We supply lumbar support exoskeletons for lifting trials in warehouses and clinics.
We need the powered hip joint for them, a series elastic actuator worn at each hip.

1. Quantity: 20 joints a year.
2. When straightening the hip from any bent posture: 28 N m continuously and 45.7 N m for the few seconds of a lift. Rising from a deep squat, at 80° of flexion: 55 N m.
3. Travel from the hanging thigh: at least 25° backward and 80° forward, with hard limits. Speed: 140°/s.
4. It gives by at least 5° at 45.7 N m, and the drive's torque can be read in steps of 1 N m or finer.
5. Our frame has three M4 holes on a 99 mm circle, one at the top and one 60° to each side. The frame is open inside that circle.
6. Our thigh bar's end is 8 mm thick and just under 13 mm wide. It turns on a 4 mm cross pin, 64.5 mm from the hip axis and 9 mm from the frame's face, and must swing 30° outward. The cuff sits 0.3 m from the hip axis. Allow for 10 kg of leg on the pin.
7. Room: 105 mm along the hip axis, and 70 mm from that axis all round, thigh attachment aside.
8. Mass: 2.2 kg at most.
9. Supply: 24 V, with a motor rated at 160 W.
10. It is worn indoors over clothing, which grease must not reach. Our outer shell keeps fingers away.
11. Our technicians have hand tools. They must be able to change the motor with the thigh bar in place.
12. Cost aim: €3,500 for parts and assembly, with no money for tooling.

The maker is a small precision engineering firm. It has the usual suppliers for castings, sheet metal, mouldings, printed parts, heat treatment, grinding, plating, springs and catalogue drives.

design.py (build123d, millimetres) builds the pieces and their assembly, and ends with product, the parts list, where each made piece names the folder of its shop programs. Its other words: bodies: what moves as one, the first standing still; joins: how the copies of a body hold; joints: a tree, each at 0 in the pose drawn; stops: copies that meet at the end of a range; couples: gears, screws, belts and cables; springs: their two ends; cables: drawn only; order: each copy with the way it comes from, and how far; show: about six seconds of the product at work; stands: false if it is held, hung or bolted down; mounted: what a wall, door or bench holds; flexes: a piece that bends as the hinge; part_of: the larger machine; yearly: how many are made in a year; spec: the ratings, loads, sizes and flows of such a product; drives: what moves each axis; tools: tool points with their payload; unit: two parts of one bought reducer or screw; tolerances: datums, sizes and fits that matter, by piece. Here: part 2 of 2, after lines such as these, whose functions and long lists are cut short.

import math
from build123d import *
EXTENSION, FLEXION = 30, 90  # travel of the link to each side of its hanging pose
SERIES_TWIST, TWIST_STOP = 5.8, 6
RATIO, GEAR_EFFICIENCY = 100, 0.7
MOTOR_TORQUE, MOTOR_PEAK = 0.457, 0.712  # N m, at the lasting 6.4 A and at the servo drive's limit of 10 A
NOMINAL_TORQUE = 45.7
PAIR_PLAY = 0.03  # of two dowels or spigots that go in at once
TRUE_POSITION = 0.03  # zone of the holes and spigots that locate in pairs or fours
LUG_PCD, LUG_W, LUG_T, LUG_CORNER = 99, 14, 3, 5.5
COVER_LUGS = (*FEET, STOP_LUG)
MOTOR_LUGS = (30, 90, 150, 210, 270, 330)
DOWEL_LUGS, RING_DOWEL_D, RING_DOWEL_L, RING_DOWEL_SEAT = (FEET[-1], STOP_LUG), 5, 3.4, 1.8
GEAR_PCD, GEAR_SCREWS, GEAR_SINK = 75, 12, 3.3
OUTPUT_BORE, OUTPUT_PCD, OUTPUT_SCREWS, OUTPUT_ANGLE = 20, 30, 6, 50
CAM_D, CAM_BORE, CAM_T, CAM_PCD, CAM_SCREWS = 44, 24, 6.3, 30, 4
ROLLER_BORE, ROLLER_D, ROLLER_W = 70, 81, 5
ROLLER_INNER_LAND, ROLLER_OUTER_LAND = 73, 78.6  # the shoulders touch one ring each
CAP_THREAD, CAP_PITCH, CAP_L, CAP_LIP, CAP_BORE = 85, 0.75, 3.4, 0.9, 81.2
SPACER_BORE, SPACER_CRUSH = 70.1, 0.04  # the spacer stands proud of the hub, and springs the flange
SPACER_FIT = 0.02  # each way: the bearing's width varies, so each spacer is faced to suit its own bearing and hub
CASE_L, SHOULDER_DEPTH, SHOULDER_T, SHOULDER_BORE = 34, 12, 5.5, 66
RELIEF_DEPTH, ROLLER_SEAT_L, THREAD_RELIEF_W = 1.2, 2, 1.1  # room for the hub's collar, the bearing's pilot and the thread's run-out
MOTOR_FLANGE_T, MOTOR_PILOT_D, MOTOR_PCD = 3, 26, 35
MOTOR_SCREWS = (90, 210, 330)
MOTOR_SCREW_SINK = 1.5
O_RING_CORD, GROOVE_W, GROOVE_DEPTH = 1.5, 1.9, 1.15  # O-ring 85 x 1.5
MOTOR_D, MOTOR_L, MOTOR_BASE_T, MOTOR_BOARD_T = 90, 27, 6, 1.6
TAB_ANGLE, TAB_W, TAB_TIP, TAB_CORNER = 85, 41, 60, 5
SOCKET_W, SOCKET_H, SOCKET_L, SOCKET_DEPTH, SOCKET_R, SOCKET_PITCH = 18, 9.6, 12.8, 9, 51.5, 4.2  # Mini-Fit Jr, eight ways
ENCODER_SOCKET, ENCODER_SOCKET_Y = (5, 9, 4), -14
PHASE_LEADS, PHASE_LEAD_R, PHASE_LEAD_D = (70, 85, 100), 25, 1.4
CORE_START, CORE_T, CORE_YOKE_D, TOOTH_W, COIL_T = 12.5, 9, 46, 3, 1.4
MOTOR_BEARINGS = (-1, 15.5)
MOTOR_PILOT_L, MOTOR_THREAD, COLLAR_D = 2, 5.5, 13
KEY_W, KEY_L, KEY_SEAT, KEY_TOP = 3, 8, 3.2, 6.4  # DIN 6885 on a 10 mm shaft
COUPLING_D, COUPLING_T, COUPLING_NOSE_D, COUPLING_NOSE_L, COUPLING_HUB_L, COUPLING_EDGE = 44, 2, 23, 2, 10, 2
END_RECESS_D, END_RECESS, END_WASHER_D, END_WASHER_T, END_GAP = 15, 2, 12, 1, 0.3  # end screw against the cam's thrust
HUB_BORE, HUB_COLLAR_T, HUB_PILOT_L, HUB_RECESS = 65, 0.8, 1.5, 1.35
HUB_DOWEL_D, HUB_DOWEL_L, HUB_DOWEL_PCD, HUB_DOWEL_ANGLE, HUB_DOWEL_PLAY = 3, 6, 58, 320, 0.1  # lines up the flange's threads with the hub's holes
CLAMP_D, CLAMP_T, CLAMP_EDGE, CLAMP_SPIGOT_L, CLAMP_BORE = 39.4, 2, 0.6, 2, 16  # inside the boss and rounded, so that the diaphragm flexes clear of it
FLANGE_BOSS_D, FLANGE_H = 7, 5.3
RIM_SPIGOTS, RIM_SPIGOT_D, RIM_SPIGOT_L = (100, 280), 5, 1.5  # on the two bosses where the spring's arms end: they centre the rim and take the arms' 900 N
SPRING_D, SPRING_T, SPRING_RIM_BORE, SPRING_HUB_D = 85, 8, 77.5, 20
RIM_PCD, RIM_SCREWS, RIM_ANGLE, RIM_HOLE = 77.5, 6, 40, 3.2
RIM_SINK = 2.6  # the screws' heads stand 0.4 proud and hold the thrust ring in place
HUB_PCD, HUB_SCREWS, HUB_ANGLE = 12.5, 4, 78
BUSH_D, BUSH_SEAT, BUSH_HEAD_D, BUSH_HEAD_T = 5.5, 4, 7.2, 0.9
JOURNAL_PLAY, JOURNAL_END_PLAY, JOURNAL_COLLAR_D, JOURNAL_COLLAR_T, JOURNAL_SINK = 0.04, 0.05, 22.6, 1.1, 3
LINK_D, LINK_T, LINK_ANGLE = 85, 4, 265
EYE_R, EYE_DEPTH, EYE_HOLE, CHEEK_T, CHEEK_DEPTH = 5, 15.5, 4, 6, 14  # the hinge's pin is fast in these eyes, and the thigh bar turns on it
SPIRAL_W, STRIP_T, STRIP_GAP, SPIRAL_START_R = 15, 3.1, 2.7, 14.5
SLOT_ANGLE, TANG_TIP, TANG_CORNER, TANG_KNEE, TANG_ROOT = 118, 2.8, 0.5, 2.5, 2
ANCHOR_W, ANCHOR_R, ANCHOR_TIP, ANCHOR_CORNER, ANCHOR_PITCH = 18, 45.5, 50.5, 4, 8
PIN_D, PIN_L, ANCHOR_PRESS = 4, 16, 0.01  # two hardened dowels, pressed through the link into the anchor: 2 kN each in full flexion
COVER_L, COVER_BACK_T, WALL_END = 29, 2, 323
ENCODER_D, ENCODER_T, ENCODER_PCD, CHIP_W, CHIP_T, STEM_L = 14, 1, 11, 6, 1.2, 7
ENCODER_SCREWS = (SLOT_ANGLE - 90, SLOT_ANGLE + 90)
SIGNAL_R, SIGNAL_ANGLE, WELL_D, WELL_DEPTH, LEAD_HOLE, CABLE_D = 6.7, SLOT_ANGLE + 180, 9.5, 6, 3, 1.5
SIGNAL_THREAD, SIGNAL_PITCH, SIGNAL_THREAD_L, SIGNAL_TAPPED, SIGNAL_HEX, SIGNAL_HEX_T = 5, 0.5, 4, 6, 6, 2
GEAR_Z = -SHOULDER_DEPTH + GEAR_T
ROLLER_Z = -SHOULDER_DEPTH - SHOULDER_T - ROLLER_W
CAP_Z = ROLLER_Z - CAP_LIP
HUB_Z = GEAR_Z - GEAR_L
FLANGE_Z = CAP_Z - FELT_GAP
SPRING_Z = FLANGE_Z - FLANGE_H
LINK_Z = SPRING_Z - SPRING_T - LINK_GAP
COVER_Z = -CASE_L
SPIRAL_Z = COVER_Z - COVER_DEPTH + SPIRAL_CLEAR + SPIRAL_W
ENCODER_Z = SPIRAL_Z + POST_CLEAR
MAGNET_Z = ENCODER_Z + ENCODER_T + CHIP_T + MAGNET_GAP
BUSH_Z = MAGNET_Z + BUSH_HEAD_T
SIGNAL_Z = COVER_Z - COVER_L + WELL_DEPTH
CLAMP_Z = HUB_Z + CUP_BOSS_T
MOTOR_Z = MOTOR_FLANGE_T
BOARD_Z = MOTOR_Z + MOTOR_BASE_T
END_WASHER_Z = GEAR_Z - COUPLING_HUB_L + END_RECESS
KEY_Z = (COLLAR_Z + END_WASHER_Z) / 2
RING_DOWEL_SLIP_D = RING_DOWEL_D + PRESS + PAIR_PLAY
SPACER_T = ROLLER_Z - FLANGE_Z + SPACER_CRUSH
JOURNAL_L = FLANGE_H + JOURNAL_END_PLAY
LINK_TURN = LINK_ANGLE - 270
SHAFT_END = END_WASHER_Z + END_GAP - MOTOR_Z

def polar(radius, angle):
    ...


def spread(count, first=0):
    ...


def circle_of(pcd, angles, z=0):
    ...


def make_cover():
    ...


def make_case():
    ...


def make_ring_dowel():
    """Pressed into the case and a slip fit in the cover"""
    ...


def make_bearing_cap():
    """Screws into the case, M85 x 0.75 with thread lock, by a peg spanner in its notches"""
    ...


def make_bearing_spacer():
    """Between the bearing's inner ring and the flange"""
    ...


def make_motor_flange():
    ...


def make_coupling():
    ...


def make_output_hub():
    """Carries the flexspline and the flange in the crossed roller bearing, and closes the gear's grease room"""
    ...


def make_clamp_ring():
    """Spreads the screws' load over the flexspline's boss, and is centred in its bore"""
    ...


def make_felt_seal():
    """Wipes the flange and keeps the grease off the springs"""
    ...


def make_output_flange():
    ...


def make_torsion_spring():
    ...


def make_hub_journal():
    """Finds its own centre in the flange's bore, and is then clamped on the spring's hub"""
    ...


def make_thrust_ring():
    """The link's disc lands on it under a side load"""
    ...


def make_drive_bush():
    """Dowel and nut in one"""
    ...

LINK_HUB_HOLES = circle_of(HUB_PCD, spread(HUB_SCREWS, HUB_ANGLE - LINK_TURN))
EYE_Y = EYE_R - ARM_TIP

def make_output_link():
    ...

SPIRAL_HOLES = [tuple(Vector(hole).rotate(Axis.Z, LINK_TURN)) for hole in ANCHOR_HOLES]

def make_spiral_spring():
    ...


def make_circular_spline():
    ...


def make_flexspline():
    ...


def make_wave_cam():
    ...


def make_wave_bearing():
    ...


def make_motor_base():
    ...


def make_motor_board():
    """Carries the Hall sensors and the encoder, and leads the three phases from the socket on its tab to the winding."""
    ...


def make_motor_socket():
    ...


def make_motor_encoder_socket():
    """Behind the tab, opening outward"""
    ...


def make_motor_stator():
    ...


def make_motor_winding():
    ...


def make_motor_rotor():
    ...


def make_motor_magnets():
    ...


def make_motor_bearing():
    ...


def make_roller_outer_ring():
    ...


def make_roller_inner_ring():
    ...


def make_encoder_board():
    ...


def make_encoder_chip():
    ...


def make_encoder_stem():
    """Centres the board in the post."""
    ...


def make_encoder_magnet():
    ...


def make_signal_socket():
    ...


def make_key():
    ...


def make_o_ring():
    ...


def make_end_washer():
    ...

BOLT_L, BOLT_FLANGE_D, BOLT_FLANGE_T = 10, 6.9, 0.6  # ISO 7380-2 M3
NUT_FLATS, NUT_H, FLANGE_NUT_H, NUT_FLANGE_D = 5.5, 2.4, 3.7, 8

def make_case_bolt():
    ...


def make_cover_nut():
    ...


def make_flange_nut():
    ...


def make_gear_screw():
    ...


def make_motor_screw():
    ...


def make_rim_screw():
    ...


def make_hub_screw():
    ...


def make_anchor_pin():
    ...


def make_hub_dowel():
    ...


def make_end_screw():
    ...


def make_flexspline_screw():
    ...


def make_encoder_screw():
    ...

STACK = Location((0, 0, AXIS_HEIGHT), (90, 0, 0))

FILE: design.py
def at(z, turn=0):
    return STACK * Location((0, 0, z), (0, 0, turn))


def around(points, z, flipped=False):
    """Places for screws whose heads bear at z: heads toward the motor, or flipped, toward the cover."""
    return [STACK * Location((p[0], p[1], z), (180 * flipped, 0, 0)) for p in points]


def point(z, radius=0, angle=0):
    return list((STACK * Pos(*polar(radius, angle), z)).position)


def copies(name, first, last=None):
    return [f"{name}-{k}" for k in (range(first, last + 1) if last else range(1, first + 1))]


if __name__ == "__main__":
    bolt, motor_screw, motor_bearing = make_case_bolt(), make_motor_screw(), make_motor_bearing()
    cover_nut, flange_nut, gear_screw, rim_screw = make_cover_nut(), make_flange_nut(), make_gear_screw(), make_rim_screw()
    hub_screw, anchor_pin, flexspline_screw, encoder_screw = make_hub_screw(), make_anchor_pin(), make_flexspline_screw(), make_encoder_screw()
    drive_bush, ring_dowel = make_drive_bush(), make_ring_dowel()
    assembly = Compound(children=[
        at(COVER_Z) * make_cover(),  # Cover-1
        at(0) * make_case(),  # Case-1
        at(0) * make_motor_flange(),  # Motor flange-1
        at(GEAR_Z, 90) * make_coupling(),  # Coupling-1
        at(HUB_Z) * make_output_hub(),  # Output hub-1
        at(CLAMP_Z) * make_clamp_ring(),  # Clamp ring-1
        at(CAP_Z) * make_bearing_cap(),  # Bearing cap-1
        at(ROLLER_Z) * make_bearing_spacer(),  # Bearing spacer-1
        at(CAP_Z) * make_felt_seal(),  # Felt seal-1
        at(FLANGE_Z) * make_output_flange(),  # Output flange-1
        at(SPRING_Z) * make_torsion_spring(),  # Torsion spring-1
        at(SPRING_Z) * make_hub_journal(),  # Hub journal-1
        at(SPRING_Z - SPRING_T) * make_thrust_ring(),  # Thrust ring-1
        at(LINK_Z, LINK_TURN) * make_output_link(),  # Output link-1
        at(SPIRAL_Z) * make_spiral_spring(),  # Spiral spring-1
        at(GEAR_Z) * make_circular_spline(),  # Circular spline-1
        at(GEAR_Z) * make_flexspline(),  # Flexspline-1
        at(GEAR_Z) * make_wave_cam(),  # Wave generator cam-1
        at(GEAR_Z) * make_wave_bearing(),  # Wave generator bearing-1
        at(MOTOR_Z) * make_motor_base(),  # Motor base-1
        at(BOARD_Z, TAB_ANGLE) * make_motor_board(),  # Motor board-1
        at(BOARD_Z + MOTOR_BOARD_T, TAB_ANGLE) * Pos(SOCKET_R, 0) * make_motor_socket(),  # Motor power socket-1
        at(BOARD_Z, TAB_ANGLE) * Pos(SOCKET_R, ENCODER_SOCKET_Y) * make_motor_encoder_socket(),  # Motor encoder socket-1
        at(MOTOR_Z + CORE_START) * make_motor_stator(),  # Motor stator-1
        at(MOTOR_Z + CORE_START) * make_motor_winding(),  # Motor winding-1
        *[at(MOTOR_Z + z) * motor_bearing for z in MOTOR_BEARINGS],  # Motor bearing
        at(MOTOR_Z) * make_motor_rotor(),  # Motor rotor-1
        at(MOTOR_Z + CORE_START) * make_motor_magnets(),  # Motor magnets-1
        at(ROLLER_Z) * make_roller_outer_ring(),  # Crossed roller outer ring-1
        at(ROLLER_Z) * make_roller_inner_ring(),  # Crossed roller inner ring-1
        at(ENCODER_Z, ENCODER_SCREWS[0]) * make_encoder_board(),  # Encoder board-1
        at(ENCODER_Z + ENCODER_T, ENCODER_SCREWS[0]) * make_encoder_chip(),  # Encoder chip-1
        at(ENCODER_Z - STEM_L) * make_encoder_stem(),  # Encoder stem-1
        at(MAGNET_Z) * make_encoder_magnet(),  # Encoder magnet-1
        at(SIGNAL_Z, SIGNAL_ANGLE) * Pos(SIGNAL_R, 0) * make_signal_socket(),  # Signal socket-1
        at(HUB_Z + HUB_PILOT_L - HUB_DOWEL_L, HUB_DOWEL_ANGLE) * Pos(HUB_DOWEL_PCD / 2, 0) * make_hub_dowel(),  # Hub dowel-1
        at(KEY_Z) * Location((0, KEY_SEAT, 0), (90, 0, 0)) * make_key(),  # Key-1
        at(GROOVE_DEPTH / 2) * make_o_ring(),  # O-ring-1
        at(END_WASHER_Z - END_WASHER_T) * make_end_washer(),  # End washer-1
        around([(0, 0)], END_WASHER_Z - END_WASHER_T, True)[0] * make_end_screw(),  # End screw-1
        *[place * bolt for place in around(circle_of(LUG_PCD, MOTOR_LUGS), -LUG_T, True)],  # Case bolt
        *[place * bolt for place in around(circle_of(LUG_PCD, COVER_LUGS), COVER_Z - LUG_T, True)],  # Case bolt
        *[place * flange_nut for place in around(circle_of(LUG_PCD, MOTOR_LUGS), MOTOR_Z)],  # Flange nut
        *[place * cover_nut for place in around(circle_of(LUG_PCD, COVER_LUGS), COVER_Z + LUG_T)],  # Cover nut
        *[place * gear_screw for place in around(circle_of(GEAR_PCD, spread(GEAR_SCREWS)), GEAR_Z - GEAR_SINK)],  # Gear screw
        *[place * motor_screw for place in around(circle_of(MOTOR_PCD, MOTOR_SCREWS), MOTOR_SCREW_SINK, True)],  # Motor screw
        *[place * motor_screw for place in around(circle_of(CAM_PCD, spread(CAM_SCREWS)), GEAR_Z + COUPLING_T)],  # Cam screw
        *[place * flexspline_screw for place in around(circle_of(OUTPUT_PCD, spread(OUTPUT_SCREWS, OUTPUT_ANGLE)), CLAMP_Z + CLAMP_T)],  # Flexspline screw
        *[place * rim_screw for place in around(circle_of(RIM_PCD, spread(RIM_SCREWS, RIM_ANGLE)), SPRING_Z - SPRING_T + RIM_SINK, True)],  # Rim screw
        *[place * hub_screw for place in around(circle_of(HUB_PCD, spread(HUB_SCREWS, HUB_ANGLE)), SPRING_Z + JOURNAL_L + JOURNAL_COLLAR_T - JOURNAL_SINK)],  # Hub screw
        *[place * drive_bush for place in around(circle_of(HUB_PCD, spread(HUB_SCREWS, HUB_ANGLE)), BUSH_Z)],  # Drive bush
        *[place * ring_dowel for place in around(circle_of(LUG_PCD, DOWEL_LUGS), COVER_Z + RING_DOWEL_SEAT)],  # Ring dowel
        *[place * anchor_pin for place in around(SPIRAL_HOLES, LINK_Z - PIN_L)],  # Anchor pin
        *[place * encoder_screw for place in around(circle_of(ENCODER_PCD, ENCODER_SCREWS), ENCODER_Z + ENCODER_T)],  # Encoder screw
    ])


def tapped(d, pitch, points, start, end):
    return [{"male": False, "d": d, "pitch": pitch, "from": [p[0], p[1], start], "to": [p[0], p[1], end]} for p in points]


def located(points, d):
    return [{"at": list(p), "d": d, "position": TRUE_POSITION} for p in points]


def from_between_lugs(angle, along):
    x, z = polar(20, angle)
    return [[0, along, 0], [x, 0, z]]


MOTOR = "flat brushless motor 90 x 27, 24 V 160 W, 0.457 N m, Hall sensors and encoder 1024 counts, keyed shaft"
REDUCER = "strain wave reducer, short cup component set 25, 100 to 1, 47 N m"
ROLLER_BEARING = "crossed roller bearing 70 x 81 x 5"
ENCODER = "absolute magnetic encoder module 14 mm, 12 bit SSI, 5 V 30 mA"
MOTOR_BLUE = "#66799f paint"
HIP_AXIS = [0, 1, 0]
FROM_MOTOR, FROM_COVER = [0, -1, 0], [0, 1, 0]
MOTOR_FIXED = ["Motor base-1", "Motor board-1", "Motor power socket-1", "Motor encoder socket-1", "Motor stator-1", "Motor winding-1", *copies("Motor bearing", 2)]
MOTOR_TURNING = ["Motor rotor-1", "Motor magnets-1"]
WAVE_GENERATOR = ["Wave generator cam-1", "Wave generator bearing-1"]

product = {
    "name": "Series elastic actuator for the hip joint of an exoskeleton",
    "yearly": 20,
    "pieces": {
        "Cover": {"folder": "cover", "material": "aluminium 7075-T6", "finish": "#069fc2 anodised aluminium",
                  "threads": tapped(SIGNAL_THREAD, SIGNAL_PITCH, [polar(SIGNAL_R, SIGNAL_ANGLE)], WELL_DEPTH - COVER_L, WELL_DEPTH + SIGNAL_TAPPED - COVER_L)},
        "Case": {"folder": "case", "material": "aluminium 7075-T6", "finish": "#cfcfcf anodised aluminium",
                 "threads": tapped(CAP_THREAD, CAP_PITCH, [(0, 0)], CAP_Z, -SHOULDER_DEPTH - SHOULDER_T - ROLLER_SEAT_L - THREAD_RELIEF_W)},
        "Motor flange": {"folder": "motor_flange", "material": "aluminium 7075-T6", "finish": "#f7a670 anodised aluminium"},
        "Coupling": {"folder": "coupling", "material": "aluminium 7075-T6", "finish": "#b93d05 anodised aluminium"},
        "Output hub": {"folder": "output_hub", "material": "aluminium 7075-T6", "finish": "aluminium"},
        "Clamp ring": {"folder": "clamp_ring", "material": "alloy steel 42CrMo4", "finish": "blackened steel"},
        "Bearing cap": {"folder": "bearing_cap", "material": "alloy steel 42CrMo4", "finish": "blackened steel",
                        "threads": [{"male": True, "d": CAP_THREAD, "pitch": CAP_PITCH, "from": [0, 0, 0], "to": [0, 0, CAP_L]}]},
        "Bearing spacer": {"folder": "bearing_spacer", "material": "aluminium 7075-T6", "finish": "aluminium"},
        "Hub journal": {"folder": "hub_journal", "material": "phosphor bronze", "finish": "bronze"},
        "Thrust ring": {"folder": "thrust_ring", "material": "PTFE", "finish": "white plastic"},
        "Drive bush": {"folder": "drive_bush", "material": "alloy steel 42CrMo4", "finish": "blackened steel"},
        "Ring dowel": {"folder": "ring_dowel", "material": "alloy steel 42CrMo4", "finish": "blackened steel"},
        "Felt seal": {"folder": "felt_seal", "material": "felt", "finish": "white felt"},
        "Output flange": {"folder": "output_flange", "material": "alloy steel 42CrMo4", "finish": "#e59560 copper"},
        "Torsion spring": {"folder": "torsion_spring", "material": "alloy steel 42CrMo4", "finish": "#dfbd96 zinc steel"},
        "Output link": {"folder": "output_link", "material": "aluminium 7075-T6", "finish": "#aeab80 anodised aluminium"},
        "Spiral spring": {"folder": "spiral_spring", "material": "stainless steel 420", "finish": "#5c5c5c stainless steel"},
        "Circular spline": {"bought": REDUCER, "material": "ductile iron", "finish": "#b0b0ee steel", "grams": 115},
        "Flexspline": {"bought": REDUCER, "material": "alloy steel", "finish": "#77770a steel", "grams": 38},
        "Wave generator cam": {"bought": REDUCER, "material": "steel", "finish": "#f5aae4 steel", "grams": 50, "threads": tapped(3, 0.5, circle_of(CAM_PCD, spread(CAM_SCREWS)), 0, -CAM_T)},
        "Wave generator bearing": {"bought": REDUCER, "material": "bearing steel", "finish": "bright steel", "grams": 40},
        "Motor base": {"bought": MOTOR, "material": "aluminium", "finish": MOTOR_BLUE, "grams": 105, "threads": tapped(3, 0.5, circle_of(MOTOR_PCD, MOTOR_SCREWS), 0, MOTOR_THREAD)},
        "Motor board": {"bought": MOTOR, "material": "FR4", "finish": MOTOR_BLUE, "grams": 18},
        "Motor power socket": {"bought": MOTOR, "material": "PA6", "finish": MOTOR_BLUE, "grams": 3.5},
        "Motor encoder socket": {"bought": MOTOR, "material": "PA6", "finish": MOTOR_BLUE, "grams": 0.3},
        "Motor stator": {"bought": MOTOR, "material": "electrical steel", "finish": "grey steel", "grams": 165},
        "Motor winding": {"bought": MOTOR, "material": "copper", "finish": "copper", "grams": 85},
        "Motor bearing": {"bought": MOTOR, "material": "bearing steel", "finish": "bright steel", "grams": 9},
        "Motor rotor": {"bought": MOTOR, "material": "steel", "finish": MOTOR_BLUE, "grams": 195, "threads": tapped(4, 0.7, [(0, 0)], SHAFT_END, SHAFT_END + 9)},
        "Motor magnets": {"bought": MOTOR, "material": "neodymium", "finish": "nickel", "grams": 40},
        "Crossed roller outer ring": {"bought": ROLLER_BEARING, "material": "bearing steel", "finish": "ground steel", "grams": 24},
        "Crossed roller inner ring": {"bought": ROLLER_BEARING, "material": "bearing steel", "finish": "ground steel", "grams": 22},
        "Encoder board": {"bought": ENCODER, "material": "FR4", "finish": "#0c7a12 plastic", "grams": 0.4},
        "Encoder chip": {"bought": ENCODER, "material": "epoxy", "finish": "#7d0c0c plastic", "grams": 0.1},
        "Encoder stem": {"bought": ENCODER, "material": "PA6", "finish": "#1a22b8 plastic", "grams": 0.1},
        "Encoder magnet": {"bought": "MAGNET 4x3"},  # magnetised across its diameter
        "Signal socket": {"bought": "keyed circular panel socket M5, 4 pins, 30 V 1 A, with leads", "material": "brass", "finish": "nickel", "grams": 1.2,
                          "threads": [{"male": True, "d": SIGNAL_THREAD, "pitch": SIGNAL_PITCH, "from": [0, 0, 0], "to": [0, 0, SIGNAL_THREAD_L]}]},
        "Key": {"bought": "parallel key DIN6885 A 3 x 3 x 8, steel C45", "material": "steel C45", "finish": "bright steel", "grams": 0.5},
        "O-ring": {"bought": "ORING 85x1.5"},
        "End washer": {"bought": "large washer ISO 7093 M4, 4.3 x 12 x 1", "material": "steel", "finish": "zinc steel", "grams": 0.8},
        # Medium thread lock secures what has no serrated nut, and seals the threads that pass through into the grease room
        "End screw": {"bought": "ISO7380 M4x8 thread lock"},
        "Case bolt": {"bought": "flanged button head socket screw ISO 7380-2 M3 x 10, class 10.9", "material": "steel", "finish": "#6a6a6a steel", "grams": 0.8,
                      "threads": [{"male": True, "d": 3, "pitch": 0.5, "from": [0, 0, 0], "to": [0, 0, -BOLT_L]}]},
        "Flange nut": {"bought": "serrated flange nut M3, class 8", "material": "steel", "finish": "#555555 steel", "grams": 0.7, "threads": tapped(3, 0.5, [(0, 0)], 0, FLANGE_NUT_H)},
        "Cover nut": {"bought": "ISO4032 M3 thread lock", "finish": "#555555 steel"},
        "Gear screw": {"bought": "ISO4762 M3x8 thread lock"},
        "Motor screw": {"bought": "ISO7380 M3x6 thread lock"},
        "Cam screw": {"bought": "ISO7380 M3x6 thread lock"},
        "Flexspline screw": {"bought": "ISO7380 M5x12 thread lock"},
        "Rim screw": {"bought": "ISO4762 M3x10 thread lock"},
        "Hub screw": {"bought": "ISO4762 M3x12 thread lock"},
        "Anchor pin": {"bought": "hardened dowel pin 4 m6 x 16, steel, ISO 8734", "material": "hardened steel", "finish": "ground steel", "grams": 1.6},
        "Hub dowel": {"bought": "ISO2338 3x6"},
        "Encoder screw": {"bought": "ISO4762 M1.6x4 thread lock", "finish": "stainless steel"},  # A4, which leaves the magnet's field alone
    },
    "bodies": {
        "frame": ["Cover-1"],
        "rotor": [*MOTOR_TURNING, *WAVE_GENERATOR, "Coupling-1", "Key-1", "End washer-1", "End screw-1", *copies("Cam screw", CAM_SCREWS)],
        # The torsion spring's hub goes with the link, and the wave bearing's outer race with the flexspline
        "gear output": ["Flexspline-1", "Clamp ring-1", "Output hub-1", "Hub dowel-1", "Crossed roller inner ring-1", "Bearing spacer-1", "Output flange-1", "Torsion spring-1",
                        "Thrust ring-1", *copies("Flexspline screw", OUTPUT_SCREWS), *copies("Rim screw", RIM_SCREWS)],
        "link": ["Output link-1", "Hub journal-1", "Encoder magnet-1", *copies("Drive bush", HUB_SCREWS), *copies("Hub screw", HUB_SCREWS), *copies("Anchor pin", 2)],
    },
    "joins": [
        ["Encoder magnet-1", "Output link-1", "glue"],
        ["Felt seal-1", "Bearing cap-1", "glue"],
        ["Hub dowel-1", "Output hub-1", "press"],
        ["Spiral spring-1", "Cover-1", "press"],
        *[[dowel, "Case-1", "press"] for dowel in copies("Ring dowel", len(DOWEL_LUGS))],
        *[[bush, piece, "press"] for bush in copies("Drive bush", HUB_SCREWS) for piece in ("Output link-1", "Torsion spring-1")],
        *[[pin, "Output link-1", "press"] for pin in copies("Anchor pin", 2)],
    ],
    "joints": [
        {"name": "hip", "type": "hinge", "on": "frame", "moves": "gear output", "at": point(ROLLER_Z + ROLLER_W / 2), "axis": HIP_AXIS, "range": [-EXTENSION, FLEXION]},
        {"name": "series twist", "type": "hinge", "on": "gear output", "moves": "link", "at": point(SPRING_Z - SPRING_T / 2), "axis": HIP_AXIS,
         "range": [-TWIST_STOP, TWIST_STOP], "flexes": "Torsion spring-1"},
        {"name": "motor", "type": "hinge", "on": "frame", "moves": "rotor", "at": point(MOTOR_Z + CORE_START), "axis": HIP_AXIS},
    ],
    "stops": [*[{"joint": "hip", "at": end, "between": ["Output link-1", "Cover-1"]} for end in (-EXTENSION, FLEXION)],
              *[{"joint": "series twist", "at": end, "between": ["Output link-1", "Torsion spring-1"]} for end in (-TWIST_STOP, TWIST_STOP)]],
    "couples": [{"follows": "motor", "drive": "hip", "ratio": -RATIO, "between": ["Wave generator bearing-1", "Flexspline-1"], "unit": True}],
    # 790 mm of strip, relaxed with the link hanging: it helps with 15 N m on the flexion stop, at 740 MPa in the coils and 870 at the tang's root,
    # and gives 5 N m the other way on the extension stop.
    "springs": [{"copy": "Spiral spring-1", "from": ["frame", point(SPIRAL_Z - SPIRAL_W / 2, TANG_TIP, SLOT_ANGLE)], "to": ["link", point(SPIRAL_Z, ANCHOR_R, LINK_ANGLE)]}],
    "drives": [{"joint": "hip", "by": ["Motor stator-1", "Motor rotor-1"], "rated": round(MOTOR_TORQUE * RATIO * GEAR_EFFICIENCY), "peak": round(MOTOR_PEAK * RATIO * GEAR_EFFICIENCY),
                "speed": 162, "brake": False}],
    "tools": [{"on": "Output link-1", "at": point(LINK_Z - EYE_DEPTH, -EYE_Y, LINK_ANGLE), "payload_kg": 10}],
    # The servo drive, fused battery, braking clamp and stop switch belong to the exoskeleton; its stop switch cuts the 24 V rail.
    # 24 V, 6.4 A lasting and 10 A at peak: drive -> motor power socket, 3 pins -> motor board -> three phase leads -> winding.
    # 5 V, 0.1 A from the drive: Hall sensors on the other 5 pins of that socket; motor encoder on its socket behind the tab;
    # output encoder (5 V, ground, clock, data) by the signal socket's four 0.6 mm leads, which run straight through the post,
    # fan out in its recess and are soldered into the board's plated holes; drawn as one bundle
    # There is no brake or fan, and no cable crosses the joint.
    "cables": [
        *[{"d": PHASE_LEAD_D, "finish": "copper", "through": [["frame", point(z, PHASE_LEAD_R, angle), FROM_MOTOR] for z in (BOARD_Z + MOTOR_BOARD_T, MOTOR_Z + CORE_START - 2)]}
          for angle in PHASE_LEADS],
        {"d": CABLE_D, "finish": "black rubber", "through": [["frame", point(z, SIGNAL_R - 0.6, SIGNAL_ANGLE), FROM_COVER] for z in (ENCODER_Z, SIGNAL_Z + SIGNAL_THREAD_L)]},
    ],
    "tolerances": {
        "Case": {"features": located(circle_of(LUG_PCD, DOWEL_LUGS, RING_DOWEL_SEAT / 2 - CASE_L), RING_DOWEL_D)},
        "Cover": {"features": located(circle_of(LUG_PCD, DOWEL_LUGS, -RING_DOWEL_SEAT / 2), RING_DOWEL_SLIP_D)},
        "Output flange": {"features": located(circle_of(RIM_PCD, RIM_SPIGOTS, -FLANGE_H - RIM_SPIGOT_L / 2), RIM_SPIGOT_D - PAIR_PLAY)},
        "Torsion spring": {"features": [*located(circle_of(RIM_PCD, RIM_SPIGOTS, -RIM_SPIGOT_L / 2), RIM_SPIGOT_D),
                                        *located(circle_of(HUB_PCD, spread(HUB_SCREWS, HUB_ANGLE), BUSH_SEAT / 2 - SPRING_T), BUSH_D)]},
        "Output link": {"features": located(LINK_HUB_HOLES, BUSH_D)},
        "Bearing spacer": {"features": [{"at": [(SPACER_BORE + ROLLER_INNER_LAND) / 4, 0, -SPACER_T], "place": SPACER_FIT}]},  # about its gauged thickness
    },
    "order": [
        {"put": ["Case-1"]},
        {"put": copies("Ring dowel", len(DOWEL_LUGS)), "from": FROM_COVER, "travel": 10},
        {"group": "hub", "steps": [
            {"put": ["Output hub-1"]},
            {"put": ["Hub dowel-1"], "from": FROM_COVER, "travel": 10},
            {"put": ["Crossed roller outer ring-1", "Crossed roller inner ring-1"], "from": FROM_COVER, "travel": 10}]},
        {"put": ["@hub"], "from": FROM_COVER, "travel": 25},
        {"put": ["Bearing cap-1"], "from": FROM_COVER, "travel": 20},
        {"put": ["Bearing spacer-1"], "from": FROM_COVER, "travel": 20},
        {"put": ["Felt seal-1"], "from": FROM_COVER, "travel": 20},
        {"put": ["Circular spline-1"], "from": FROM_MOTOR, "travel": 20},
        {"put": copies("Gear screw", GEAR_SCREWS), "from": FROM_MOTOR, "travel": 20},
        {"group": "link", "steps": [
            {"put": ["Output link-1"]},
            {"put": copies("Drive bush", HUB_SCREWS), "from": FROM_COVER, "travel": 15},
            {"put": ["Encoder magnet-1"], "from": FROM_COVER, "travel": 15}]},
        {"group": "cover", "steps": [
            {"put": ["Cover-1"]},
            {"put": ["Signal socket-1"], "from": FROM_COVER, "travel": 15},
            {"put": ["Spiral spring-1"], "from": FROM_MOTOR, "travel": 35},
            {"put": ["Encoder board-1", "Encoder chip-1", "Encoder stem-1"], "from": FROM_MOTOR, "travel": 25},
            {"put": copies("Encoder screw", 2), "from": FROM_MOTOR, "travel": 20}]},
        # The link is pinned to the spiral, and taken off it, while that is relaxed
        {"group": "output", "steps": [
            {"put": ["Output flange-1"]},
            {"put": ["Torsion spring-1"], "from": FROM_COVER, "travel": 10},
            {"put": copies("Rim screw", RIM_SCREWS), "from": FROM_COVER, "travel": 15},
            {"put": ["Thrust ring-1"], "from": FROM_COVER, "travel": 10},
            {"put": ["@link"], "from": FROM_COVER, "travel": 10},
            {"put": ["Hub journal-1"], "from": FROM_MOTOR, "travel": 10},
            {"put": copies("Hub screw", HUB_SCREWS), "from": FROM_MOTOR, "travel": 25},
            {"put": ["@cover"], "from": FROM_COVER, "travel": 35},
            {"put": copies("Anchor pin", 2), "from": FROM_MOTOR, "travel": 35}]},
        # The bolted cover holds the output group on the hub's dowel while the flexspline is screwed to it
        {"put": ["@output"], "from": FROM_COVER, "travel": 20},
        *[{"put": [f"Case bolt-{k}"], "path": from_between_lugs(angle, BOLT_L + 1)} for k, angle in enumerate(COVER_LUGS, len(MOTOR_LUGS) + 1)],
        *[{"put": [f"Cover nut-{k}"], "path": from_between_lugs(angle, -BOLT_L / 2)} for k, angle in enumerate(COVER_LUGS, 1)],
        {"put": ["Flexspline-1"], "from": FROM_MOTOR, "travel": 30},
        {"put": ["Clamp ring-1"], "from": FROM_MOTOR, "travel": 25},
        {"put": copies("Flexspline screw", OUTPUT_SCREWS), "from": FROM_MOTOR, "travel": 35},
        {"group": "wave generator", "steps": [
            {"put": WAVE_GENERATOR},
            {"put": ["Coupling-1"], "from": FROM_MOTOR, "travel": 15},
            {"put": copies("Cam screw", CAM_SCREWS), "from": FROM_MOTOR, "travel": 12}]},
        {"group": "drive", "steps": [
            {"put": MOTOR_FIXED + MOTOR_TURNING},
            {"put": ["Motor flange-1"], "from": FROM_COVER, "travel": 25},
            {"put": copies("Motor screw", len(MOTOR_SCREWS)), "from": FROM_COVER, "travel": 20},
            {"put": ["O-ring-1"], "from": FROM_COVER, "travel": 20},
            {"put": ["Key-1"], "from": [0, 0, 1], "travel": 10},
            {"put": ["@wave generator"], "from": FROM_COVER, "travel": 20},
            {"put": ["End washer-1"], "from": FROM_COVER, "travel": 10},
            {"put": ["End screw-1"], "from": FROM_COVER, "travel": 15}]},
        {"put": ["@drive"], "from": FROM_MOTOR, "travel": 25},
        {"put": ["Flange nut-2"], "from": [0, 0, 1], "travel": 20},
        *[{"put": [f"Case bolt-{k}"], "path": from_between_lugs(angle, BOLT_L + 1)} for k, angle in enumerate(MOTOR_LUGS, 1)],
        {"put": ["Flange nut-1", *copies("Flange nut", 3, len(MOTOR_LUGS))], "from": FROM_MOTOR, "travel": 35},
    ],
    "show": [
        {"move": {"hip": FLEXION - 10}, "seconds": 1.5},
        {"move": {"series twist": SERIES_TWIST}, "seconds": 0.5},
        {"move": {"hip": 0, "series twist": 0}, "seconds": 1.5},
        {"move": {"hip": -EXTENSION}, "seconds": 0.8},
        {"move": {"hip": EXTENSION}, "seconds": 1},
        {"move": {"hip": 0}, "seconds": 0.7},
    ],
    "stands": False,
    "mounted": ["Cover-1"],
    "part_of": "lumbar support exoskeleton",
    "spec": {
        "size": [None, COVER_L + CASE_L + MOTOR_FLANGE_T + MOTOR_L, None],
        "grams": 1960,
        "volts": 24, "watts": 160,
        "loads": [{"joint": "hip", "newton_metres": NOMINAL_TORQUE}],
    },
}
